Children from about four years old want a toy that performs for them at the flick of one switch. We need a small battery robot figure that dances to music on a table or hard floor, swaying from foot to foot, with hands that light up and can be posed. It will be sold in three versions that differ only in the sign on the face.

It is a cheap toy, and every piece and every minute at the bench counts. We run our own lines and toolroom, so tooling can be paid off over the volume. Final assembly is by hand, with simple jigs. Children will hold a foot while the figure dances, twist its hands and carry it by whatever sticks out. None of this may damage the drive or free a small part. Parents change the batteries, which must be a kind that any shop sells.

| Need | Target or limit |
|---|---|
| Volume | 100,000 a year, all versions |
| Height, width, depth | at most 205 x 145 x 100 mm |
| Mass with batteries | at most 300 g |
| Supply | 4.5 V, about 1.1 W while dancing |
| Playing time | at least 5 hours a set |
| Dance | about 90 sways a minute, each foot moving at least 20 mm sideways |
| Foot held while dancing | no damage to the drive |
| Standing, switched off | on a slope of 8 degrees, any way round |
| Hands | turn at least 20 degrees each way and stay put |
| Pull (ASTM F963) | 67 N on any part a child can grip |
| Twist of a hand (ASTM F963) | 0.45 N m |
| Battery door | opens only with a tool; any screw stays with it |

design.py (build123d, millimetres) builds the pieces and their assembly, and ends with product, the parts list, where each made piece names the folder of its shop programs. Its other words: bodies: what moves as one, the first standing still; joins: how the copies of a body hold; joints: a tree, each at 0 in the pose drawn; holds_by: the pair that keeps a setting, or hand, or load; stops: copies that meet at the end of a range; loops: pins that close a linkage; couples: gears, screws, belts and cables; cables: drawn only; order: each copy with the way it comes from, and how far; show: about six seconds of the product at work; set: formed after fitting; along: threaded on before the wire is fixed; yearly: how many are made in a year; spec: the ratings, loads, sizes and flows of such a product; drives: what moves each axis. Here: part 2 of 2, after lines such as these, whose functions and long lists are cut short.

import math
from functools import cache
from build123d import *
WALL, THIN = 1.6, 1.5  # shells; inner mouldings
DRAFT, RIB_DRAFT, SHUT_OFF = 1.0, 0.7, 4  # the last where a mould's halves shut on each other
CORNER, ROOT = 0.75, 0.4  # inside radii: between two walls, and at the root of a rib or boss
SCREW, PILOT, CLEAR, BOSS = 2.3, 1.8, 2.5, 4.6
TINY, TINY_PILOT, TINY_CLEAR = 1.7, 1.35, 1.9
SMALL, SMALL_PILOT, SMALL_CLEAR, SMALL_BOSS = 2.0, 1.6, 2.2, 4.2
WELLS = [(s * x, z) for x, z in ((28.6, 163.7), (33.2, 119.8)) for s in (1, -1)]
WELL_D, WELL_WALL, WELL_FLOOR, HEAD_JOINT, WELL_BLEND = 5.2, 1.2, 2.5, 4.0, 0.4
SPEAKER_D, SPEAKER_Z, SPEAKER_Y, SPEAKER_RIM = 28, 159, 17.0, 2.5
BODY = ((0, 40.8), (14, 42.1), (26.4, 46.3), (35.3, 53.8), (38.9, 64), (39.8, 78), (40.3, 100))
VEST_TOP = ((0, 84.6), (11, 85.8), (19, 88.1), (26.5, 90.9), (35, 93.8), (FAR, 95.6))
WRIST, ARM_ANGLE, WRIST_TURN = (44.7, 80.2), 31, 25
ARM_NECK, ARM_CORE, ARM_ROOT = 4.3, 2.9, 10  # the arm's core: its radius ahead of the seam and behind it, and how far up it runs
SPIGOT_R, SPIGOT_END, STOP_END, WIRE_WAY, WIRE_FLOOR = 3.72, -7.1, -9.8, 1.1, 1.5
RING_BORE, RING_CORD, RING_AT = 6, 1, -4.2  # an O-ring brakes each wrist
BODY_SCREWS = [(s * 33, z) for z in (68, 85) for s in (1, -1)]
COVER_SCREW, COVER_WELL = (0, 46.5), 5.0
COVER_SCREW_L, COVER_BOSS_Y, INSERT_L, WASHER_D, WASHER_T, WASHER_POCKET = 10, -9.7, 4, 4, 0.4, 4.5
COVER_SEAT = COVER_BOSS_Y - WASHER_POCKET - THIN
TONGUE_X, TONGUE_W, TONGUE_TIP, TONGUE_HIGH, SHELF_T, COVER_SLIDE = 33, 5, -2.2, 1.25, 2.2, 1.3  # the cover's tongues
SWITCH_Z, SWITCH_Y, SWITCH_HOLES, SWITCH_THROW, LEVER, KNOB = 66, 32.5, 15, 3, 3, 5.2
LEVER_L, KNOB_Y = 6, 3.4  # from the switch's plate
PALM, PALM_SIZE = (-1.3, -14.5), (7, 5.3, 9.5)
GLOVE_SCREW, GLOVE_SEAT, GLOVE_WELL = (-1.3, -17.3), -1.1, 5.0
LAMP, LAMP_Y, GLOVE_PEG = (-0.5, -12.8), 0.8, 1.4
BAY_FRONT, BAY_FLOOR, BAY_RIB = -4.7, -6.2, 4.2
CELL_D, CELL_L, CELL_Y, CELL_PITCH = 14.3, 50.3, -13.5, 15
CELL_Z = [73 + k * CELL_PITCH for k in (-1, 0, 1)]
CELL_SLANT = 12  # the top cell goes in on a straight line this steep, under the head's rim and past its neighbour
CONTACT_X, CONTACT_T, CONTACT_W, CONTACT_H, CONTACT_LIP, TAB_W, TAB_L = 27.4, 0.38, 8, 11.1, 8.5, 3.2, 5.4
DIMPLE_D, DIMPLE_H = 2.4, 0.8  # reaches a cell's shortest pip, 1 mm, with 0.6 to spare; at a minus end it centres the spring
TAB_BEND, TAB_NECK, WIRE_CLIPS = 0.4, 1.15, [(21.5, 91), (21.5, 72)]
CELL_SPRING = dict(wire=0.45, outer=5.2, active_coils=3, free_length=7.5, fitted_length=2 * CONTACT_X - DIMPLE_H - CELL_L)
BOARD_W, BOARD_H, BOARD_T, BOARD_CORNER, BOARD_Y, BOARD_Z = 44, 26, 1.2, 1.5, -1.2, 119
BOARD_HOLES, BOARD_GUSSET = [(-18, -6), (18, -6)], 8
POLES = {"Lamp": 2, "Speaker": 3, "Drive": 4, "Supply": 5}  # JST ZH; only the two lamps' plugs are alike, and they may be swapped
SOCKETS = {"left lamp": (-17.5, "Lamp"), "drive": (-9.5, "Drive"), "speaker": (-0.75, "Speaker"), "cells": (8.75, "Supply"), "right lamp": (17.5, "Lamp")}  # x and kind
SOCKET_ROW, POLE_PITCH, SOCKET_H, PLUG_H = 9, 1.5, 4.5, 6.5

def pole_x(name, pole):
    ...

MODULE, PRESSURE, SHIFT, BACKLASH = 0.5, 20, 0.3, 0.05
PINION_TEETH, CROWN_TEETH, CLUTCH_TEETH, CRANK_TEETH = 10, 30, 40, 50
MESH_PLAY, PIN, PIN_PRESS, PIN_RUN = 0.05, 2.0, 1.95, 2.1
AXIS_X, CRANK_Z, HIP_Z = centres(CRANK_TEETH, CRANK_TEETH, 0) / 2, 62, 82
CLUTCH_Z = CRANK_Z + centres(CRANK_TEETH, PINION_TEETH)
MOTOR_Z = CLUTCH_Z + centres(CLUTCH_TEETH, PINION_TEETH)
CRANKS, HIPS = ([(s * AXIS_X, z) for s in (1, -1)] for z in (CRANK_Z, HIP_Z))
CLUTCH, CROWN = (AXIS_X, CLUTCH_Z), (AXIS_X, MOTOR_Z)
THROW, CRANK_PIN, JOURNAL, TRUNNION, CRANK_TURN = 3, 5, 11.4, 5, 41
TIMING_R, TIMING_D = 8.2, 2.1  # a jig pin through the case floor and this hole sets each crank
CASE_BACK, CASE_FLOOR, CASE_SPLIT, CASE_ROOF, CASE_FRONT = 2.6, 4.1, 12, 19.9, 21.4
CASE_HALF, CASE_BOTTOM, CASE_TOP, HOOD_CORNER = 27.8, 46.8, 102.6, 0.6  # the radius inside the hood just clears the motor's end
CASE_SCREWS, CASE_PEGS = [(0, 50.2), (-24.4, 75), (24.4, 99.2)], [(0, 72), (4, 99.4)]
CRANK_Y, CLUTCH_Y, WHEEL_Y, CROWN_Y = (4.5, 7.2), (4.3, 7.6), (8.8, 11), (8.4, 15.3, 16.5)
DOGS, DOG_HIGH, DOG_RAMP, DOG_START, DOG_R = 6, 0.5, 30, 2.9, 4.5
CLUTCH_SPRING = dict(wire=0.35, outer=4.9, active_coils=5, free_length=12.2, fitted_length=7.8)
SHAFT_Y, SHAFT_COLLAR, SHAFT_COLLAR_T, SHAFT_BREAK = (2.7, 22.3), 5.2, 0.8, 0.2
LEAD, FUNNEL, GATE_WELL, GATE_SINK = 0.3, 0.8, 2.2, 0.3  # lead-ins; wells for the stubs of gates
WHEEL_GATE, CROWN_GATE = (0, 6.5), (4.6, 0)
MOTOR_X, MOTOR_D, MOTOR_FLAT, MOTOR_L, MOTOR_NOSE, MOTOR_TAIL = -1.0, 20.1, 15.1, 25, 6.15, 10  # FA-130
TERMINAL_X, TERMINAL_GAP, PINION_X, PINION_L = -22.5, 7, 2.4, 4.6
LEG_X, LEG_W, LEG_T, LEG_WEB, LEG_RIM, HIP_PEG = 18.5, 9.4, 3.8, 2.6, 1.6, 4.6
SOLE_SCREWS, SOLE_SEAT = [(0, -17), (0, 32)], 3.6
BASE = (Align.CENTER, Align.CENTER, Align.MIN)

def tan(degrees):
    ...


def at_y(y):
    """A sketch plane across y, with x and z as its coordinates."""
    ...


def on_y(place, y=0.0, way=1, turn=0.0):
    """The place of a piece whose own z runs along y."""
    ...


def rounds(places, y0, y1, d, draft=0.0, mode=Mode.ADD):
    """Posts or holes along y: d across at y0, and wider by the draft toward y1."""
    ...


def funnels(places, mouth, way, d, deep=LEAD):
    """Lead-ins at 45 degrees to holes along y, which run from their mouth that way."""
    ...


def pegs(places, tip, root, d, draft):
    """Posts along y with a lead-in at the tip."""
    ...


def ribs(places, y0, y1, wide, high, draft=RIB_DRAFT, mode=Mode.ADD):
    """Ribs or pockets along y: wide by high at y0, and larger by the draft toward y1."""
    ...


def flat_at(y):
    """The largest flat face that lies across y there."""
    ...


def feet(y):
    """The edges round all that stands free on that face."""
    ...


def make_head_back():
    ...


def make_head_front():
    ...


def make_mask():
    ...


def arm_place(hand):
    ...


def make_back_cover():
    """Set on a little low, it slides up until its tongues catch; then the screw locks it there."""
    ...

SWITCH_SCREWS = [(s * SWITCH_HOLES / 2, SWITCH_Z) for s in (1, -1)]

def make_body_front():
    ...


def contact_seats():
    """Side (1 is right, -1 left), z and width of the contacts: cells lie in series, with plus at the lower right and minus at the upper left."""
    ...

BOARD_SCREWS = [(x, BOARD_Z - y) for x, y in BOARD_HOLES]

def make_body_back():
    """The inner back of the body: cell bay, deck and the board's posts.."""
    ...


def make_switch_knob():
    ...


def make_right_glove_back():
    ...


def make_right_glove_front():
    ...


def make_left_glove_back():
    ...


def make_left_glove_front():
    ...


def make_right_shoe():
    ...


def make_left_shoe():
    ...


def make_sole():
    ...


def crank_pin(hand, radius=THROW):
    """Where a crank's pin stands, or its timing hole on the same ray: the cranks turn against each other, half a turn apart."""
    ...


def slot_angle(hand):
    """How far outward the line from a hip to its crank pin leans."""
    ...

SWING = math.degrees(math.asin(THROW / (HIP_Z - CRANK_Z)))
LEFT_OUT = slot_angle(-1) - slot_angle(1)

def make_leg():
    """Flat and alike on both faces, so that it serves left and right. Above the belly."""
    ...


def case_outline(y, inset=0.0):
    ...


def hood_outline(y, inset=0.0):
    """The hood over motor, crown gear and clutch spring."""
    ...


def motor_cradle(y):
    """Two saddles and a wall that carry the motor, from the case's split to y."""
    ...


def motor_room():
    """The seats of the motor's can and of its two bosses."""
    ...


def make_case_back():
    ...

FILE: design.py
@cache
def make_case_front():
    lid, rise = CASE_SPLIT + THIN, (CASE_FRONT - CASE_SPLIT) * tan(RIB_DRAFT)
    with BuildPart() as part:
        extrude(case_outline(lid, -3), amount=THIN)
        loft([hood_outline(CASE_SPLIT), hood_outline(CASE_FRONT, rise)])
        fillet(feet(lid), CORNER)
        fillet(flat_at(CASE_FRONT).edges(), HOOD_CORNER + THIN)
        rounds(CRANKS, CRANK_Y[1] + 0.2, CASE_SPLIT, 8.8, RIB_DRAFT)  # bearings, whose ends keep the cranks in
        fillet(feet(CASE_SPLIT), ROOT)
        extrude(case_outline(CASE_FRONT, 0.08), amount=CASE_FRONT, mode=Mode.INTERSECT)
        loft([hood_outline(CASE_SPLIT, THIN - 0.1), hood_outline(CASE_ROOF, THIN - 0.1 + rise)], mode=Mode.SUBTRACT)
        fillet(flat_at(CASE_ROOF).edges(), HOOD_CORNER)
        with BuildPart():  # what stands under the hood
            extrude(case_outline(CASE_ROOF, -3), amount=-THIN / 2)
            rounds([CROWN], CROWN_Y[2] + 0.6, CASE_ROOF, BOSS, RIB_DRAFT)
            motor_cradle(CASE_ROOF)
            fillet(feet(CASE_ROOF), ROOT)
            extrude(hood_outline(CASE_SPLIT, THIN - 0.4), amount=CASE_SPLIT - CASE_FRONT, mode=Mode.INTERSECT)
        rounds([CLUTCH], SHAFT_Y[1] + 0.1, CASE_FRONT, BOSS, RIB_DRAFT)
        rounds(CASE_PEGS[1:], CASE_SPLIT, CASE_ROOF, 3, RIB_DRAFT)
        pegs(CASE_PEGS, CASE_SPLIT - 3.5, CASE_SPLIT, PIN - 0.1, DRAFT)
        motor_room()
        rounds(CRANKS, lid, CRANK_Y[1], TRUNNION + 0.2, RIB_DRAFT, Mode.SUBTRACT)
        rounds([CLUTCH], CASE_ROOF, SHAFT_Y[1] + 0.1, PIN_RUN, mode=Mode.SUBTRACT)
        rounds([CROWN], CASE_SPLIT, CASE_ROOF + 0.2, PIN + 0.04, mode=Mode.SUBTRACT)
        funnels(CRANKS, CRANK_Y[1] + 0.2, 1, TRUNNION + 0.35, FUNNEL / 2)
        funnels([CLUTCH], CASE_ROOF, 1, PIN_RUN, FUNNEL)
        funnels([CROWN], CROWN_Y[2] + 0.6, 1, PIN + 0.04, FUNNEL / 2)
        rounds(CASE_SCREWS, CASE_SPLIT, lid, CLEAR, mode=Mode.SUBTRACT)
        ribs([(TERMINAL_X, MOTOR_Z)], CASE_ROOF, CASE_FRONT, 5.4, TERMINAL_GAP + 4, 0, Mode.SUBTRACT)
    return part.part


# Gears. Each is built along its own z, which is the product's y, or x for the pinion.


def teeth(count, shift, z, turn=0.0):
    """Involute teeth; the middle of the first lies at turn."""
    pitch = MODULE * count / 2
    base, root, tip = pitch * math.cos(math.radians(PRESSURE)), pitch + MODULE * (shift - 1.25), pitch + MODULE * (shift + 1)
    involute = lambda r: math.tan(a := math.acos(min(base / r, 1))) - a
    thick = MODULE * (math.pi / 2 + 2 * shift * tan(PRESSURE)) - BACKLASH
    half = lambda r: math.degrees(thick / (2 * pitch) + involute(pitch) - involute(r))
    start = max(base, root)
    radii = [start + (tip - start) * k / 4 for k in range(5)]
    with BuildSketch(Plane.XY.offset(z)) as wheel:
        with BuildLine():
            for k in range(count):
                spot = lambda r, s, k=k: Vector(r, 0).rotate(Axis.Z, turn + 360 * k / count + s * half(r))
                for s in (1, -1):
                    Spline(*[spot(r, s) for r in radii])
                Line(spot(tip, -1), spot(tip, 1))
                if start - root > 0.1:
                    Polyline(spot(start, 1), spot(root, 1), spot(root, -1, k + 1), spot(start, -1, k + 1))
                else:
                    Line(spot(start, 1), spot(start, -1, k + 1))
        make_face()
    return wheel.sketch


def hub(d, z0, z1, mode=Mode.ADD, draft=0.0):
    """A hub or bore on the axis: d across at z0, and wider by the draft toward z1."""
    with Locations(Location(Plane((0, 0, z0), x_dir=(1, 0, 0), z_dir=(0, 0, z1 - z0)))):
        if draft:
            Cone(d / 2, d / 2 + abs(z1 - z0) * tan(draft), abs(z1 - z0), align=BASE, mode=mode)
        else:
            Cylinder(d / 2, abs(z1 - z0), align=BASE, mode=mode)


def lead_in(d, z, way):
    hub(d, z + way * LEAD, z, Mode.SUBTRACT, 40)


def gate_well(place, z, way):
    """A well in a face that touches nothing, for the stub of a gate."""
    with Locations(place):
        hub(GATE_WELL, z + way * GATE_SINK, z, Mode.SUBTRACT, 30)


@cache
def make_pinion():
    with BuildPart() as part:
        extrude(teeth(PINION_TEETH, SHIFT, 0), amount=PINION_L)
        hub(PIN_PRESS, 0, PINION_L, Mode.SUBTRACT)
        lead_in(PIN_PRESS, 0, 1)
    return part.part


@cache
def make_crown_gear():
    start, disc, back = CROWN_Y
    tip = CASE_SPLIT + MODULE * (PINION_TEETH / 2 + SHIFT - 0.8)
    with BuildPart() as part:
        for r, at_tip, at_root in ((7.35, 0.32, 1.0), (8.6, 0.2, 1.55)):  # a face tooth leans more toward its outer end
            with BuildSketch(Plane.YZ.offset(r)):
                Polygon((-at_tip / 2, tip), (at_tip / 2, tip), (at_root / 2, disc), (-at_root / 2, disc), align=None)
        tooth = loft(mode=Mode.PRIVATE)
        with PolarLocations(0, CROWN_TEETH):
            add(tooth)
        hub(17.4, disc, back)
        hub(4.4, back, back + 0.4)
        extrude(teeth(PINION_TEETH, SHIFT, start), amount=disc - start)
        hub(PIN_RUN, start, back + 0.4, Mode.SUBTRACT)
        lead_in(PIN_RUN, start, 1)
        gate_well(CROWN_GATE, back, -1)
    return part.part


def dogs(mode, play=0.0):
    """The clutch's ramps: they ride out of the wheel when a leg is held."""
    high, foot = DOG_HIGH + play / 2, 0.2 + DOG_HIGH / tan(DOG_RAMP)
    with BuildSketch(Plane.YZ.offset(DOG_START - play)) as ramp:
        Polygon((-foot, WHEEL_Y[0]), (foot, WHEEL_Y[0]), (foot - high / tan(DOG_RAMP), WHEEL_Y[0] + high), (high / tan(DOG_RAMP) - foot, WHEEL_Y[0] + high), align=None)
    dog = extrude(ramp.sketch, amount=DOG_R - 0.2 - DOG_START + 2 * play, mode=Mode.PRIVATE)
    with PolarLocations(0, DOGS):
        add(dog, mode=mode)


@cache
def make_clutch_pinion():
    with BuildPart() as part:
        extrude(teeth(PINION_TEETH, SHIFT, CLUTCH_Y[0]), amount=CLUTCH_Y[1] - CLUTCH_Y[0])
        hub(2 * DOG_R, CLUTCH_Y[1], WHEEL_Y[0])
        dogs(Mode.ADD)
        hub(PIN_PRESS, CLUTCH_Y[0], WHEEL_Y[0], Mode.SUBTRACT)
        lead_in(PIN_PRESS, WHEEL_Y[0], -1)
    return part.part


@cache
def make_clutch_wheel():
    back, front = WHEEL_Y
    with BuildPart() as part:
        extrude(teeth(CLUTCH_TEETH, 0, back), amount=front - back)
        hub(16, front - 0.8, front, Mode.SUBTRACT, 10)
        hub(10, front, front - 0.8, draft=10)
        hub(3.9, front + 2.4, front, draft=DRAFT)
        dogs(Mode.SUBTRACT, 0.1)
        hub(PIN_RUN + 0.1, back, front + 2.4, Mode.SUBTRACT)  # passes over the shaft's knurl
        lead_in(PIN_RUN + 0.1, back, 1)
        gate_well(WHEEL_GATE, back, 1)
    return part.part


SPRING_SEAT = WHEEL_Y[1] + CLUTCH_SPRING["fitted_length"]


@cache
def make_clutch_shaft():
    """Its collar seats the spring; it is knurled where the pinion is pressed on."""
    with BuildPart() as part:
        hub(SHAFT_COLLAR, SPRING_SEAT, SPRING_SEAT + SHAFT_COLLAR_T)
        chamfer(edges().filter_by(GeomType.CIRCLE), SHAFT_BREAK)
        hub(PIN, *SHAFT_Y)
        ends = edges().filter_by(GeomType.CIRCLE).sort_by(Axis.Z)
        chamfer([ends[0], ends[-1]], SHAFT_BREAK)
    return part.part


CRANK_TOOTH = 90 / CRANK_TEETH  # a quarter pitch off the pin, so that two like gears mesh


@cache
def make_crank_gear():
    back, front = CRANK_Y
    face, end = LEG_T / 2 + 0.25, CASE_SPLIT + THIN - 0.2
    with BuildPart() as part:
        extrude(teeth(CRANK_TEETH, 0, back, CRANK_TOOTH), amount=front - back)
        hub(20.6, back + 1.5, front, Mode.SUBTRACT, 10)
        hub(JOURNAL + 0.4, front, back, draft=DRAFT)
        hub(JOURNAL + 2, CASE_FLOOR + 0.1, back)
        hub(JOURNAL, face, back)
        chamfer(edges().sort_by(Axis.Z)[0], LEAD)
        hub(7.4, face + THIN, front, Mode.SUBTRACT, DRAFT)
        hub(TRUNNION, end, face, draft=RIB_DRAFT)
        chamfer(edges().sort_by(Axis.Z)[-1], FUNNEL / 2)
        hub(2.3, face + THIN, end, Mode.SUBTRACT, RIB_DRAFT)
        with Locations((THROW, 0, -LEG_T / 2)):
            Cylinder(CRANK_PIN / 2, face + LEG_T / 2, align=BASE)
        chamfer(faces().sort_by(Axis.Z)[0].edges(), 0.3)
        with Locations((THROW, 0)):
            hub(1.8, face, -LEG_T / 2, Mode.SUBTRACT, RIB_DRAFT)
        with Locations((TIMING_R, 0)):
            hub(TIMING_D, back, front, Mode.SUBTRACT)
    return part.part


def mate(turn, count, other):
    """How a gear stands that meshes with the one below it."""
    return 90 - (0.5 + (90 + turn) * count / 360) * 360 / other


CLUTCH_TURN = mate(180 + CRANK_TURN + CRANK_TOOTH, CRANK_TEETH, PINION_TEETH)
CROWN_TURN = mate(CLUTCH_TURN, CLUTCH_TEETH, PINION_TEETH)
PINION_TURN = ((CROWN_TURN - 180) * CROWN_TEETH + 180) / PINION_TEETH


# Springs, contacts and board


def coil(wire, outer, fitted_length, **_):
    with BuildPart() as part:
        hub(outer, 0, fitted_length)
        hub(outer - 2 * wire, 0, fitted_length, Mode.SUBTRACT)
    return part.part


def make_clutch_spring():
    return coil(**CLUTCH_SPRING)


def make_cell_spring():
    return coil(**CELL_SPRING)


def contact_corners(wide):
    """A contact's flat outline as (x, y, corner radius); y runs from the bay's floor to its rim."""
    side = [(TAB_W / 2, -TAB_L, 0.8), (TAB_W / 2, 0, 0.3), (wide / 2 - 0.6, 0, 0.3), (wide / 2, 1.5, 0.5), (wide / 2, CONTACT_H, 0.6)]
    return side + [(-x, y, r) for x, y, r in side[::-1]]


TAB_HOLE, TAB_HOLE_D = (0, -TAB_L + 1.6), 1.0


def dimples(wide):
    """Where the cells' axes meet a contact."""
    return [(x, BAY_FLOOR - CELL_Y) for x in sorted({s * (wide - CONTACT_W) / 2 for s in (1, -1)})]


def contact_blank(wide, eye):
    corners = contact_corners(wide)
    with BuildPart() as part:
        with BuildSketch():
            Polygon(*[(x, y) for x, y, _ in corners], align=None)
            for x, y, r in corners:
                fillet(vertices().sort_by_distance((x, y))[0], r)
            if eye:
                with Locations(TAB_HOLE):
                    Circle(TAB_HOLE_D / 2, mode=Mode.SUBTRACT)
        extrude(amount=CONTACT_T)
        with Locations(*dimples(wide)):
            hub(DIMPLE_D, -DIMPLE_H, 0, draft=45)
            hub(DIMPLE_D, CONTACT_T - DIMPLE_H, CONTACT_T, Mode.SUBTRACT, 45)
    return part.part


def contact(wide, eye):
    """A contact as fitted: its tab has gone through the bay's floor and is bent over."""
    flat, allowance = contact_blank(wide, eye), (TAB_BEND + CONTACT_T / 2) * math.pi / 2
    knee = Axis((0, -TAB_NECK, -TAB_BEND), (1, 0, 0))
    with BuildPart() as part:
        end = split(flat, bisect_by=at_y(-TAB_NECK - allowance), mode=Mode.PRIVATE)
        add(flat)
        split(bisect_by=at_y(-TAB_NECK), keep=Keep.BOTTOM)
        revolve(faces().sort_by(Axis.Y)[0], knee, 90)
        add((Pos(0, allowance, 0) * end).rotate(knee, 90))
    return part.part


def make_bridge_contact():
    return contact(CELL_PITCH + CONTACT_W, False)


def make_end_contact():
    return contact(CONTACT_W, True)


def make_board():
    with BuildPart() as part:
        with BuildSketch():
            RectangleRounded(BOARD_W, BOARD_H, BOARD_CORNER)
            with Locations(*BOARD_HOLES):
                Circle(SMALL_CLEAR / 2, mode=Mode.SUBTRACT)
        extrude(amount=BOARD_T)
    return part.part


# Bought parts


def cross_recess(top, d):
    with BuildPart() as recess:
        for turn in (0, 90):
            Box(d * 1.1, d * 0.25, 4, rotation=(0, 0, turn))
        hub(d * 0.3, top - d * 0.55, top, Mode.INTERSECT, 35)
    return recess.part


def pan_screw(d, length, head, high, point, flange=0.0):
    with BuildPart() as part:
        with BuildSketch(Plane.XZ):
            with BuildLine():
                Polyline((head * 0.3, high), (0, high), (0, -length), (point[0] / 2, -length), (d / 2, point[1] - length), (d / 2, 0), (head / 2, 0), (head / 2, high * 0.46))
                TangentArc((head / 2, high * 0.46), (head * 0.3, high), tangent=(0, 1))
            make_face()
        revolve(axis=Axis.Z)
        if flange:
            hub(flange, 0, 0.6)
        add(cross_recess(high, d), mode=Mode.SUBTRACT)
    return part.part


def tapping(d, length, flange=0.0):
    return pan_screw(d, length, 1.9 * d, 0.83 * d, (0.2 * d, 0.8 * d), flange)


def ring(outer, bore, z0, z1):
    with BuildPart() as part:
        hub(outer, z0, z1)
        hub(bore, z0, z1, Mode.SUBTRACT)
    return part.part


def make_wrist_ring():
    with BuildPart() as part:
        Torus((RING_BORE + RING_CORD) / 2, RING_CORD / 2)
    return part.part


def make_pin(length):
    with BuildPart() as part:
        hub(PIN, 0, length)
        chamfer(edges().filter_by(GeomType.CIRCLE), 0.2)
    return part.part


def make_motor():
    with BuildPart() as part:
        with BuildSketch():
            Circle(MOTOR_D / 2)
            Rectangle(MOTOR_FLAT, MOTOR_D, mode=Mode.INTERSECT)
        extrude(amount=-MOTOR_L)
        hub(MOTOR_NOSE, 0, 1.6)
        hub(MOTOR_TAIL, -MOTOR_L, -MOTOR_L - 2)
        hub(PIN + 0.04, 1.6, -MOTOR_L, Mode.SUBTRACT)
        with Locations(*[(MOTOR_FLAT / 2 + 1.5, s * TERMINAL_GAP / 2, TERMINAL_X - MOTOR_X) for s in (1, -1)]):
            Box(3.4, 1.6, 0.4)
    return part.part


def make_motor_shaft():
    with BuildPart() as part:
        hub(PIN, -MOTOR_L + 0.05, 9.5)
        chamfer(edges().sort_by(Axis.Z)[-1], 0.2)
    return part.part


def make_capacitor():
    with BuildPart() as part:
        with Locations((0, 0, 1.2)):
            Cylinder(2, 2)
            fillet(edges().filter_by(GeomType.CIRCLE), 0.8)
        with Locations((0, 0, 0.25)):
            Cylinder(0.25, TERMINAL_GAP + 1, rotation=(90, 0, 0))
    return part.part


def make_cell():
    with BuildPart() as part:
        hub(CELL_D, 0, CELL_L - 1.2)
        chamfer(edges().filter_by(GeomType.CIRCLE), 0.4)
        hub(5.1, CELL_L - 1.2, CELL_L)
    return part.part


def make_lamp():
    with BuildPart() as part:
        hub(3, 1, 5.16)
        fillet(edges().sort_by(Axis.Z)[-1], 1.45)
        hub(3.8, 0, 1)
        with Locations((1.25, 0, -2), (-1.25, 0, -2)):
            Box(0.5, 0.5, 4)
    return part.part


def make_speaker():
    with BuildPart() as part:
        hub(SPEAKER_D, 0, -SPEAKER_RIM)
        hub(15, -SPEAKER_RIM - 1, -SPEAKER_RIM, draft=76)
        hub(14, -SPEAKER_RIM, -SPEAKER_RIM - 3.2)
        hub(10, -1.6, 0, Mode.SUBTRACT, 77)
    return part.part


def make_switch():
    with BuildPart() as part:
        with BuildSketch():
            RectangleRounded(SWITCH_HOLES + 4.5, 5.7, 1)
            with GridLocations(SWITCH_HOLES, 0, 2, 1):
                Circle(SMALL_CLEAR / 2, mode=Mode.SUBTRACT)
        extrude(amount=-0.4)
        with Locations((0, 0, -2.5)):
            Box(10.6, 5.7, 5)
        with Locations((0, 0, -1.5)):
            Box(LEVER + SWITCH_THROW + 0.04, LEVER + 0.1, 3, mode=Mode.SUBTRACT)
        with Locations(*[(x, 0, -6.5) for x in (-3, 0, 3)]):
            Box(0.5, 1.8, 3)
    return part.part


def make_switch_lever():
    with BuildPart() as part:
        with Locations((0, 0, -2.95)):
            Box(LEVER, LEVER, LEVER_L + 2.95, align=BASE)
    return part.part


def make_socket(poles):
    wide = (poles + 1) * POLE_PITCH
    with BuildPart() as part:
        Box(wide, 3.5, SOCKET_H, align=BASE)
        with Locations((0, 0, 1.2)):
            Box(wide - 1, 2.5, SOCKET_H, align=BASE, mode=Mode.SUBTRACT)
            Box(1.2, 3.5, SOCKET_H, align=(Align.CENTER, Align.MIN, Align.MIN), mode=Mode.SUBTRACT)
    return part.part


def make_plug(poles):
    wide = (poles + 1) * POLE_PITCH
    with BuildPart() as part:
        with Locations((0, 0, 1.2)):
            Box(wide - 0.98, 2.52, PLUG_H - 1.2, align=BASE)
            Box(1.1, 1.7, PLUG_H - 1.2, align=(Align.CENTER, Align.MIN, Align.MIN))  # key
        with Locations((0, 0, PLUG_H - 0.8)):
            Box(wide, 3.2, 0.8, align=BASE)
    return part.part


def leg_place(hand):
    return Pos(hand * AXIS_X, 0, HIP_Z) * (Rot() if hand > 0 else Rot(0, LEFT_OUT, 0))


def shoe_place(hand):
    return leg_place(hand) * Pos(hand * (LEG_X - AXIS_X), 0, -HIP_Z)


def on_x(x, y, z, way=1):
    """The place of a piece whose own z runs along x."""
    return Location(Plane((x, y, z), x_dir=(0, 1, 0), z_dir=(way, 0, 0)))


def contact_place(s, z):
    return Location(Plane((s * CONTACT_X, BAY_FLOOR, z), x_dir=(0, 0, s), z_dir=(s, 0, 0)))


def socket_place(name):
    return BOARD_PLACE * Pos(SOCKETS[name][0], SOCKET_ROW, BOARD_T)


CELLS = list(zip(CELL_Z, (1, -1, 1)))  # height, and the way that plus points
MOTOR_PLACE = on_x(MOTOR_X, CASE_SPLIT, MOTOR_Z)
BOARD_PLACE = on_y((0, BOARD_Z), BOARD_Y)
KNOB_AT = (SWITCH_THROW / 2, SWITCH_Z)

if __name__ == "__main__":
    screw, long_screw, small_screw, hip_screw = tapping(SCREW, 8), tapping(SCREW, 10), tapping(SMALL, 5), tapping(SCREW, 5, 7)
    bridge, end_contact, cell_spring, cell, lamp = make_bridge_contact(), make_end_contact(), make_cell_spring(), make_cell(), make_lamp()
    lamp_socket, lamp_plug = make_socket(POLES["Lamp"]), make_plug(POLES["Lamp"])
    assembly = Compound(children=[
        Location() * make_body_front(),  # Body front-1
        Location() * make_body_back(),  # Body back-1
        Location() * make_back_cover(),  # Back cover-1
        Location() * make_head_back(),  # Head back-1
        Location() * make_head_front(),  # Head front-1
        Location() * make_mask(),  # Mask-1
        arm_place(1) * make_right_glove_back(),  # Right glove back-1
        arm_place(1) * make_right_glove_front(),  # Right glove front-1
        arm_place(-1) * make_left_glove_back(),  # Left glove back-1
        arm_place(-1) * make_left_glove_front(),  # Left glove front-1
        leg_place(1) * make_leg(),  # Leg-1
        leg_place(-1) * Rot(0, 0, 180) * make_leg(),  # Leg-2
        shoe_place(1) * make_right_shoe(),  # Right shoe-1
        shoe_place(-1) * make_left_shoe(),  # Left shoe-1
        *[shoe_place(hand) * make_sole() for hand in (1, -1)],  # Sole
        Location() * make_case_back(),  # Case back-1
        Location() * make_case_front(),  # Case front-1
        MOTOR_PLACE * make_motor(),  # Motor-1
        MOTOR_PLACE * make_motor_shaft(),  # Motor shaft-1
        on_x(TERMINAL_X + 0.2, CASE_FRONT + 0.6, MOTOR_Z) * Pos(0.1, 0, 0) * make_capacitor(),  # Motor capacitor-1
        on_x(PINION_X, CASE_SPLIT, MOTOR_Z) * Rot(0, 0, PINION_TURN) * make_pinion(),  # Pinion-1
        on_y(CROWN, turn=CROWN_TURN) * make_crown_gear(),  # Crown gear-1
        on_y(CROWN, CASE_SPLIT - 8) * make_pin(16),  # Gear pin-1
        on_y(CLUTCH) * make_clutch_shaft(),  # Clutch shaft-1
        on_y(CLUTCH, turn=CLUTCH_TURN) * make_clutch_pinion(),  # Clutch pinion-1
        on_y(CLUTCH, turn=CLUTCH_TURN) * make_clutch_wheel(),  # Clutch wheel-1
        on_y(CLUTCH, WHEEL_Y[1]) * make_clutch_spring(),  # Clutch spring-1
        *[on_y(at, turn=180 + hand * CRANK_TURN) * make_crank_gear() for at, hand in zip(CRANKS, (1, -1))],  # Crank gear
        *[on_y(at, -LEG_T / 2 - 0.15, -1) * hip_screw for at in HIPS],  # Hip screw
        *[on_y(at, CASE_SPLIT + THIN) * screw for at in CASE_SCREWS],  # Case screw
        *[on_y(at, CASE_BACK - THIN, -1) * long_screw for at in BODY_SCREWS],  # Body screw
        *[on_y(at, WELL_FLOOR, -1) * screw for at in WELLS],  # Head screw
        *[shoe_place(hand) * Pos(x, y, SOLE_SEAT) * Rot(180, 0, 0) * screw for hand in (1, -1) for x, y in SOLE_SCREWS],  # Sole screw
        *[arm_place(hand) * on_y((hand * GLOVE_SCREW[0], GLOVE_SCREW[1]), GLOVE_SEAT, -1) * tapping(TINY, 4.5) for hand in (1, -1)],  # Glove screw
        *[arm_place(hand) * on_y((hand * LAMP[0], LAMP[1]), LAMP_Y) * lamp for hand in (1, -1)],  # Lamp
        *[arm_place(hand) * Pos(0, 0, RING_AT) * make_wrist_ring() for hand in (1, -1)],  # Wrist ring
        *[contact_place(s, z) * bridge for s, z, _ in contact_seats()[::2]],  # Bridge contact
        *[contact_place(s, z) * end_contact for s, z, _ in contact_seats()[1::2]],  # End contact
        *[on_x(-way * CONTACT_X, CELL_Y, z, way) * cell_spring for z, way in CELLS],  # Cell spring
        *[on_x(way * (CONTACT_X - DIMPLE_H - CELL_L), CELL_Y, z, way) * cell for z, way in CELLS],  # Cell
        on_y(COVER_SCREW, BAY_FRONT) * ring(3, 2, -INSERT_L, 0),  # Insert-1
        on_y(COVER_SCREW, COVER_BOSS_Y, -1) * ring(WASHER_D, 2, 0, WASHER_T),  # Retaining washer-1
        on_y(COVER_SCREW, COVER_SEAT, -1) * pan_screw(2, COVER_SCREW_L, 4, 1.6, (1.5, 0.24)),  # Cover screw-1
        BOARD_PLACE * make_board(),  # Board-1
        *[on_y(at, BOARD_Y + BOARD_T) * tapping(SMALL, 6) for at in BOARD_SCREWS],  # Board screw
        *[socket_place(name) * lamp_socket for name in ("left lamp", "right lamp")],  # Lamp socket
        *[socket_place(name) * lamp_plug for name in ("left lamp", "right lamp")],  # Lamp plug
        socket_place("speaker") * make_socket(POLES["Speaker"]),  # Speaker socket-1
        socket_place("speaker") * make_plug(POLES["Speaker"]),  # Speaker plug-1
        socket_place("drive") * make_socket(POLES["Drive"]),  # Drive socket-1
        socket_place("drive") * make_plug(POLES["Drive"]),  # Drive plug-1
        socket_place("cells") * make_socket(POLES["Supply"]),  # Supply socket-1
        socket_place("cells") * make_plug(POLES["Supply"]),  # Supply plug-1
        on_y((0, SPEAKER_Z), SPEAKER_Y) * make_speaker(),  # Speaker-1
        on_y((0, SWITCH_Z), SWITCH_Y) * make_switch(),  # Switch-1
        on_y(KNOB_AT, SWITCH_Y) * make_switch_lever(),  # Switch lever-1
        on_y(KNOB_AT, SWITCH_Y + KNOB_Y) * make_switch_knob(),  # Switch knob-1
        *[on_y(at, SWITCH_Y - 0.4, -1) * small_screw for at in SWITCH_SCREWS],  # Switch screw
    ])


def lead(colour, *points):
    """A 30 AWG wire through points, each on the trunk unless it names its body."""
    on = [p if isinstance(p[0], str) else ("trunk", p) for p in points]
    spots = [Vector(p) for _, p in on]
    steps = [(b - a).normalized() for a, b in zip(spots, spots[1:])]
    ways = [steps[0], *((a + b).normalized() for a, b in zip(steps, steps[1:])), steps[-1]]
    return {"d": 0.7, "finish": f"{colour} plastic", "through": [[body, [round(v, 2) for v in p], [round(v, 2) for v in w]] for (body, _), p, w in zip(on, spots, ways)]}


def from_plug(name, pole):
    return [(pole_x(name, pole), BOARD_Y + BOARD_T + PLUG_H + out, BOARD_Z - SOCKET_ROW) for out in (0, 2)]


def in_arm(hand, t, y, z):
    return tuple((arm_place(hand) * Pos(hand * t, y, z)).position)


def arm_axis(hand):
    return Vector(in_arm(hand, 0, 0, 1)) - Vector(in_arm(hand, 0, 0, 0))


def lamp_lead(side, hand, pole):
    glove, z = f"{side} hand", BOARD_Z - SOCKET_ROW + hand * pole * 0.8
    y = WIRE_FLOOR - 0.75 - hand * pole * 0.36  # one wire lies on the other in the slit
    return lead("yellow" if pole < 0 else "blue", *from_plug(f"{side} lamp", 1 if pole < 0 else 2), (hand * 22.5, 12.5 - hand * pole * 0.8, z), (hand * 28, 8, z - 1), (hand * 31, y + 2, 104), (hand * 34, y + 1, 95), (hand * 37.4, y, 91.4),
                *[in_arm(hand, 0, y, up) for up in (ARM_ROOT - 0.5, 2, RING_AT, SPIGOT_END)],
                (glove, in_arm(hand, hand * pole * 0.3, y - 1, STOP_END)), (glove, in_arm(hand, LAMP[0] + hand * pole * 1.25, -2, LAMP[1] + 0.3)))

def moulded(name, material="ABS", finish="#c4121f plastic"):
    return {name: {"folder": name.lower().replace(" ", "_"), "material": material, "finish": finish}}


def copies(name, count):
    return [f"{name}-{k + 1}" for k in range(count)]


def put(names, way=None, travel=30):
    return {"put": [names] if isinstance(names, str) else names, **({"from": [round(v, 4) for v in way], "travel": travel} if way else {})}


def shoe_steps(shoe, hand, sole, screws):
    down = (leg_place(hand) * Pos(0, 0, -1)).position - leg_place(hand).position
    return [put(shoe, down), put(sole, down), put(screws, down)]


BLACK, WHITE, AHEAD, BEHIND = "#141416 plastic", "white plastic", (0, 1, 0), (0, -1, 0)
MOTOR, SWITCH = "DC motor FA-130 with knurled shaft, 4.5 V, 6800 rpm, 0.4 A stalled", "slide switch SS-12F15 G6, 30 V 0.5 A"
SCREWS = {"Case screw": "2.3x8", "Head screw": "2.3x8", "Sole screw": "2.3x8", "Body screw": "2.3x10", "Glove screw": "1.7x4.5", "Board screw": "2x6", "Switch screw": "2x5"}
HANDS = (("right", 1), ("left", -1))
HEADERS, PLUGS = ([name for kind in POLES for name in copies(f"{kind} {half}", 2 if kind == "Lamp" else 1)] for half in ("socket", "plug"))
SPEAKER_LOOP = ((-4, 16, 113), (-18, 20, 119), (-21, 21, 128), (-10, 22, 132), (14, 20, 126), (21, 14, 133), (13, 10, 141), (2, 10, 143))  # slack, so that the face can stand 80 mm off as it is plugged in

product = {
    "name": "Dancing toy robot",
    "yearly": 100000,
    "pieces": {
        **{k: v for name in ("Body front", "Body back", "Back cover", "Head back", "Head front", "Right glove back", "Right glove front", "Left glove back", "Left glove front") for k, v in moulded(name).items()},
        **{k: v for name in ("Mask", "Right shoe", "Left shoe", "Switch knob") for k, v in moulded(name, finish=BLACK).items()},
        **{k: v for name in ("Case back", "Case front") for k, v in moulded(name, finish="#e6c530 plastic").items()},
        **{k: v for name in ("Pinion", "Crown gear", "Clutch pinion", "Clutch wheel", "Crank gear") for k, v in moulded(name, "acetal (POM)", WHITE).items()},
        **moulded("Leg", "PA6", BLACK),
        **moulded("Sole", "PVC"),
        "Clutch shaft": {"folder": "clutch_shaft", "material": "cold-heading steel C10C", "finish": "nickel"},
        "Clutch spring": {"folder": "clutch_spring", "material": "spring steel", "finish": "steel"},
        "Cell spring": {"folder": "cell_spring", "material": "spring steel", "finish": "nickel"},
        "Bridge contact": {"folder": "bridge_contact", "material": "steel DC01", "finish": "nickel", "set": True},
        "End contact": {"folder": "end_contact", "material": "steel DC01", "finish": "nickel", "set": True},
        "Board": {"folder": "board", "material": "FR4", "finish": "green"},
        "Motor": {"bought": MOTOR, "material": "steel", "finish": "zinc steel", "grams": 17.2},
        "Motor shaft": {"bought": MOTOR, "material": "steel", "finish": "steel", "grams": 0.8},
        "Motor capacitor": {"bought": "ceramic disc capacitor 100 nF 50 V", "material": "ceramic", "finish": "#c8823c plastic", "grams": 0.1},
        "Speaker": {"bought": "speaker 28 mm, 8 ohm 0.5 W", "material": "steel", "finish": "zinc steel", "grams": 6},
        "Switch": {"bought": SWITCH, "material": "steel", "finish": "zinc steel", "grams": 0.8},
        "Switch lever": {"bought": SWITCH, "material": "PA6", "finish": "black plastic", "grams": 0.1},
        **{f"{kind} socket": {"bought": f"connector header JST B{n}B-ZR, {n} poles, 1 A", "material": "PA6", "finish": WHITE, "grams": n / 20} for kind, n in POLES.items()},
        **{f"{kind} plug": {"bought": f"connector plug JST ZHR-{n}, {n} poles, 1 A", "material": "PA6", "finish": WHITE, "grams": n / 20} for kind, n in POLES.items()},
        "Lamp": {"bought": "LED 3", "finish": "clear"},
        "Cell": {"bought": "CELL AA", "grams": 23},
        "Wrist ring": {"bought": "ORING 6x1"},
        "Gear pin": {"bought": "ISO2338 2x16"},
        "Insert": {"bought": "INSERT M2x4"},
        "Cover screw": {"bought": f"ISO7045 M2x{COVER_SCREW_L}"},
        "Retaining washer": {"bought": "screw retaining washer M2, nylon", "material": "PA6", "finish": WHITE, "grams": 0.01},
        "Hip screw": {"bought": "washer-head tapping screw PWA 2.3x5", "material": "steel", "finish": "zinc steel", "grams": 0.4, "threads": [{"male": True, "d": SCREW, "pitch": -1, "from": [0, 0, 0], "to": [0, 0, -5]}]},
        **{name: {"bought": f"TAPPING {size}"} for name, size in SCREWS.items()},
    },
    "bodies": {
        "trunk": ["Body front-1"],
        "right leg": ["Leg-1", "Right shoe-1", "Sole-1", "Sole screw-1", "Sole screw-2"],
        "left leg": ["Leg-2", "Left shoe-1", "Sole-2", "Sole screw-3", "Sole screw-4"],
        "right hand": ["Right glove back-1", "Right glove front-1", "Glove screw-1", "Lamp-1"],
        "left hand": ["Left glove back-1", "Left glove front-1", "Glove screw-2", "Lamp-2"],
        "right crank": ["Crank gear-1"],
        "left crank": ["Crank gear-2"],
        "clutch": ["Clutch pinion-1", "Clutch shaft-1", "Clutch wheel-1", "Clutch spring-1"],  # overloaded, the wheel slips on the shaft
        "crown": ["Crown gear-1"],
        "rotor": ["Motor shaft-1", "Pinion-1"],
        "knob": ["Switch lever-1", "Switch knob-1"],
    },
    "joins": [
        ["Mask-1", "Head front-1", "glue"], ["Speaker-1", "Head front-1", "glue"],
        ["Lamp-1", "Right glove front-1", "glue"], ["Lamp-2", "Left glove front-1", "glue"],
        ["Leg-1", "Right shoe-1", "snap"], ["Leg-2", "Left shoe-1", "snap"],
        ["Pinion-1", "Motor shaft-1", "press"], ["Clutch pinion-1", "Clutch shaft-1", "press"],  # both on knurls
        ["Switch knob-1", "Switch lever-1", "press"],  # a light push; its flange behind the wall keeps it on
        ["Insert-1", "Body back-1", "press"],  # knurled, and melted in with a hot tip
        ["Motor capacitor-1", "Motor-1", "solder"],
        *[[name, "Body back-1", "stake"] for name in copies("Bridge contact", 2) + copies("End contact", 2)],  # the tab is bent over, not upset
        ["Cell spring-1", "Bridge contact-2", "solder"], ["Cell spring-2", "Bridge contact-1", "solder"], ["Cell spring-3", "End contact-2", "solder"],
        *[[name, "Board-1", "solder"] for name in HEADERS],
        *[[plug, socket, "press"] for plug, socket in zip(PLUGS, HEADERS)],  # held by friction
    ],
    "joints": [
        {"name": "crank", "type": "hinge", "on": "trunk", "moves": "right crank", "at": [AXIS_X, CRANK_Y[0], CRANK_Z], "axis": AHEAD},
        {"name": "left crank", "type": "hinge", "on": "trunk", "moves": "left crank", "at": [-AXIS_X, CRANK_Y[0], CRANK_Z], "axis": AHEAD},
        {"name": "clutch", "type": "hinge", "on": "trunk", "moves": "clutch", "at": [AXIS_X, CASE_SPLIT, CLUTCH_Z], "axis": AHEAD},
        {"name": "crown", "type": "hinge", "on": "trunk", "moves": "crown", "at": [AXIS_X, CASE_SPLIT, MOTOR_Z], "axis": AHEAD},
        {"name": "rotor", "type": "hinge", "on": "trunk", "moves": "rotor", "at": [MOTOR_X, CASE_SPLIT, MOTOR_Z], "axis": [1, 0, 0]},
        *[{"name": f"{side} hip", "type": "hinge", "on": "trunk", "moves": f"{side} leg", "at": [hand * AXIS_X, 0, HIP_Z], "axis": [0, -hand, 0],
           "range": [-SWING - slot_angle(hand), SWING - slot_angle(hand)]} for side, hand in HANDS],
        *[{"name": f"{side} wrist", "type": "hinge", "on": "trunk", "moves": f"{side} hand", "at": in_arm(hand, 0, 0, 0), "axis": arm_axis(hand),
           "range": [-WRIST_TURN, WRIST_TURN], "holds_by": [f"Wrist ring-{k + 1}", f"{side.title()} glove back-1"]} for k, (side, hand) in enumerate(HANDS)],
        {"name": "switch", "type": "slide", "on": "trunk", "moves": "knob", "at": [KNOB_AT[0], SWITCH_Y, SWITCH_Z], "axis": [1, 0, 0], "range": [-SWITCH_THROW, 0], "holds_by": ["Switch lever-1", "Switch-1"]},
    ],
    "stops": [
        *[{"joint": f"{side} wrist", "at": at, "between": [f"{side.title()} glove back-1", "Body front-1"]} for side, _ in HANDS for at in (-WRIST_TURN, WRIST_TURN)],
        *[{"joint": "switch", "at": at, "between": ["Switch lever-1", "Switch-1"]} for at in (-SWITCH_THROW, 0)],
    ],
    "loops": [{"between": [f"{side} leg", f"{side} crank"], "type": "slot", "at": [crank_pin(hand)[0], 0, crank_pin(hand)[1]], "axis": AHEAD,
               "along": Vector(crank_pin(hand)[0] - hand * AXIS_X, 0, crank_pin(hand)[1] - HIP_Z).normalized()} for side, hand in HANDS],
    "couples": [  # gears and journals are greased as the case is filled
        {"follows": "left crank", "drive": "crank", "ratio": -1, "between": ["Crank gear-2", "Crank gear-1"]},
        {"follows": "clutch", "drive": "crank", "ratio": -CRANK_TEETH / PINION_TEETH, "between": ["Clutch pinion-1", "Crank gear-1"]},
        {"follows": "crown", "drive": "clutch", "ratio": -CLUTCH_TEETH / PINION_TEETH, "between": ["Crown gear-1", "Clutch wheel-1"]},
        {"follows": "rotor", "drive": "crown", "ratio": CROWN_TEETH / PINION_TEETH, "between": ["Pinion-1", "Crown gear-1"]},
    ],
    # At the 3.9 V left for it, the motor runs free at 5900 rpm and stalls at 1.3 mN m: through 60 to 1 at 70%, 98 rpm and 0.055 N m.
    # The dance takes 0.005 N m at 90 rpm; the rated torque comes at 55 rpm. The clutch sets the peak: its spring's 1.6 N on ramps of 30 degrees
    # slip at 0.03 N m (0.026 to 0.036 as friction runs from 0.12 to 0.3), under the 0.042 at which the motor stalls on cells run down to 1.2 V.
    "drives": [{"joint": "crank", "by": ["Motor-1", "Motor shaft-1"], "rated": 0.025, "peak": 0.03, "speed": 540}],
    # One rail: 4.5 V from three AA cells, 0.25 A dancing, 0.45 A with the motor stalled.
    #   cells    J1 (5 poles), red on pin 5, black on pin 3   diode D2 against cells put in backwards, then the switch and the resettable fuse F1
    #   switch   J2 (4 poles), both red, on pins 3 and 4      breaks the positive lead, and so stops all; it stands at off
    #   motor    J2, brown on pin 1, orange on pin 2          transistor Q1 with diode D1, from the sound chip U1; 0.1 A, 0.33 A stalled
    #   speaker  J3 (3 poles), both white, on pins 1 and 3    transistor Q2, from U1; 0.11 A on average
    #   lamps    J4 and J5 (2 poles), yellow and blue, through each sleeve   transistor Q3, from U1; about 12 mA each
    "cables": [
        lead("red", *from_plug("cells", 5), (12.5, 11, 107), (14, 8, 104.3), (18, 1, 104), (21.3, -3.4, 98), *[(x, BAY_FRONT + 0.5, z) for x, z in WIRE_CLIPS], (WIRE_CLIPS[1][0], BAY_FRONT + 0.5, WIRE_CLIPS[1][1] - 4), (CONTACT_X - 2.3, BAY_FRONT + 0.8, CELL_Z[0] + 0.8)),
        lead("black", *from_plug("cells", 3), (8.5, 11, 107), (7, 8, 104.3), (2, 0, 104), (-12, -3, 102), (-21, -3.7, 97), (2.3 - CONTACT_X, BAY_FRONT + 0.8, CELL_Z[2] + 0.8)),
        *[lead("red", *from_plug("drive", pin), (pole - 7, 20, 108), (pole - 4, 25.5, 100), (pole * 1.5 - 1.5, 25.5, 78), (pole * 1.5 - 1.5, SWITCH_Y - 7, SWITCH_Z + 0.9)) for pin, pole in ((4, 1), (3, -1))],
        lead("orange", *from_plug("drive", 2), (-12, 19, 108.5), (-19, 23.6, 103), (TERMINAL_X - 0.4, 23.4, 98), (TERMINAL_X, 22.4, MOTOR_Z + TERMINAL_GAP / 2 + 0.8)),
        lead("brown", *from_plug("drive", 1), (-14, 18.5, 108.5), (-22, 23.4, 103), (TERMINAL_X - 2.5, 23, 94), (TERMINAL_X - 0.3, 22.4, MOTOR_Z - TERMINAL_GAP / 2 + 0.5)),
        *[lead("white", *from_plug("speaker", 2 + pole), *[(x + pole * 0.4, y + pole * 0.4, z) for x, y, z in SPEAKER_LOOP], (pole * 3, SPEAKER_Y - SPEAKER_RIM - 0.2, SPEAKER_Z - 11)) for pole in (1, -1)],
        *[lamp_lead(side, hand, pole) for side, hand in HANDS for pole in (1, -1)],
    ],
    "order": [
        put("Body front-1"), put("Switch knob-1", BEHIND), put(["Switch-1", "Switch lever-1"], BEHIND), put(copies("Switch screw", 2), BEHIND),
        {"group": "clutch", "steps": [put("Clutch shaft-1"), *[put(name, BEHIND) for name in ("Clutch spring-1", "Clutch wheel-1", "Clutch pinion-1")]]},
        {"group": "motor", "steps": [put(["Motor-1", "Motor shaft-1"]), put("Pinion-1", (1, 0, 0))]},
        {"group": "gear case", "steps": [  # on a jig, whose two pins stand in the timing holes until the case is shut
            put("Case back-1"), *[put(name, AHEAD) for name in ("Gear pin-1", "Crank gear-1", "Crank gear-2", "@clutch", "@motor", "Crown gear-1", "Case front-1", copies("Case screw", 3), "Motor capacitor-1")],
            put(copies("Leg", 2), BEHIND), put(copies("Hip screw", 2), BEHIND)]},
        put("@gear case", BEHIND, 40),
        *[{"group": group, "steps": [put(plate), put(spring, (way, 0, 0), 10)]} for group, plate, spring, way in
          (("left bridge", "Bridge contact-2", "Cell spring-1", 1), ("right bridge", "Bridge contact-1", "Cell spring-2", -1), ("minus end", "End contact-2", "Cell spring-3", 1))],
        {"group": "board", "steps": [put("Board-1"), put(HEADERS, AHEAD, 10)]},
        {"group": "bay", "steps": [put("Body back-1"), *[put(name, BEHIND) for name in ("End contact-1", "@left bridge", "@right bridge", "@minus end")], *[put(name, AHEAD) for name in ("Insert-1", "@board", copies("Board screw", 2))]]},
        put("@bay", BEHIND, 40), put(copies("Body screw", 4), BEHIND, 40),
        *[step for k, (side, hand) in enumerate(HANDS) for step in (  # the lamp's lead is passed through O-ring and socket first
            put(f"Wrist ring-{k + 1}", -arm_axis(hand), 10), put(f"{side.title()} glove back-1", -arm_axis(hand), 20),
            {"group": f"{side} palm", "steps": [put(f"{side.title()} glove front-1"), put(f"Lamp-{k + 1}", BEHIND, 10)]},
            put(f"@{side} palm", AHEAD, 50), put(f"Glove screw-{k + 1}", BEHIND))],
        {"group": "face", "steps": [put("Head front-1"), put("Mask-1", AHEAD), put("Speaker-1", BEHIND)]},
        put(PLUGS, AHEAD, 40),  # each on its leads; the crimped ends of motor and switch are pushed into one housing
        put("@face", AHEAD, 50), put("Head back-1", BEHIND, 50), put(copies("Head screw", 4), BEHIND, 50),
        *shoe_steps("Right shoe-1", 1, "Sole-1", ["Sole screw-1", "Sole screw-2"]), *shoe_steps("Left shoe-1", -1, "Sole-2", ["Sole screw-3", "Sole screw-4"]),
        put("Cell-1", BEHIND, 50), put("Cell-2", BEHIND, 50), put("Cell-3", Vector(BEHIND).rotate(Axis.X, CELL_SLANT), 50),
        {"group": "cover", "steps": [put("Back cover-1"), put("Retaining washer-1", AHEAD, 10)]},
        {"put": ["@cover"], "path": [[0, 0, -COVER_SLIDE], [0, -50, 0]]},
        put("Cover screw-1", BEHIND),  # it winds itself through the washer, and then stays with the cover
    ],
    "show": [
        {"move": {"right wrist": WRIST_TURN, "left wrist": -WRIST_TURN}, "seconds": 0.6},
        {"move": {"switch": -SWITCH_THROW}, "seconds": 0.3},
        {"light": True, "seconds": 0.4},
        {"move": {"crank": 1440}, "seconds": 2.7, "steady": True},
        {"move": {"right wrist": -WRIST_TURN, "left wrist": WRIST_TURN}, "seconds": 0.6},
        {"move": {"crank": 2520}, "seconds": 2, "steady": True},
    ],
    "spec": {
        "grams": 261, "size": [130, None, 182], "volts": 4.5, "watts": 1.1,  # 192 g, and 69 g of cells
        "loads": [  # the pull of the toy standard ASTM F963: across each palm, and on the top of the cover
            *[{"on": f"{side.title()} glove back-1", "newtons": 67, "way": [0, hand, 0], "at": in_arm(hand, PALM[0], 0, PALM[1])} for side, hand in HANDS],
            {"on": "Back cover-1", "newtons": 67, "way": BEHIND, "at": [0, -BODY[-1][0], VEST_TOP[0][1]]},
        ],
    },
}
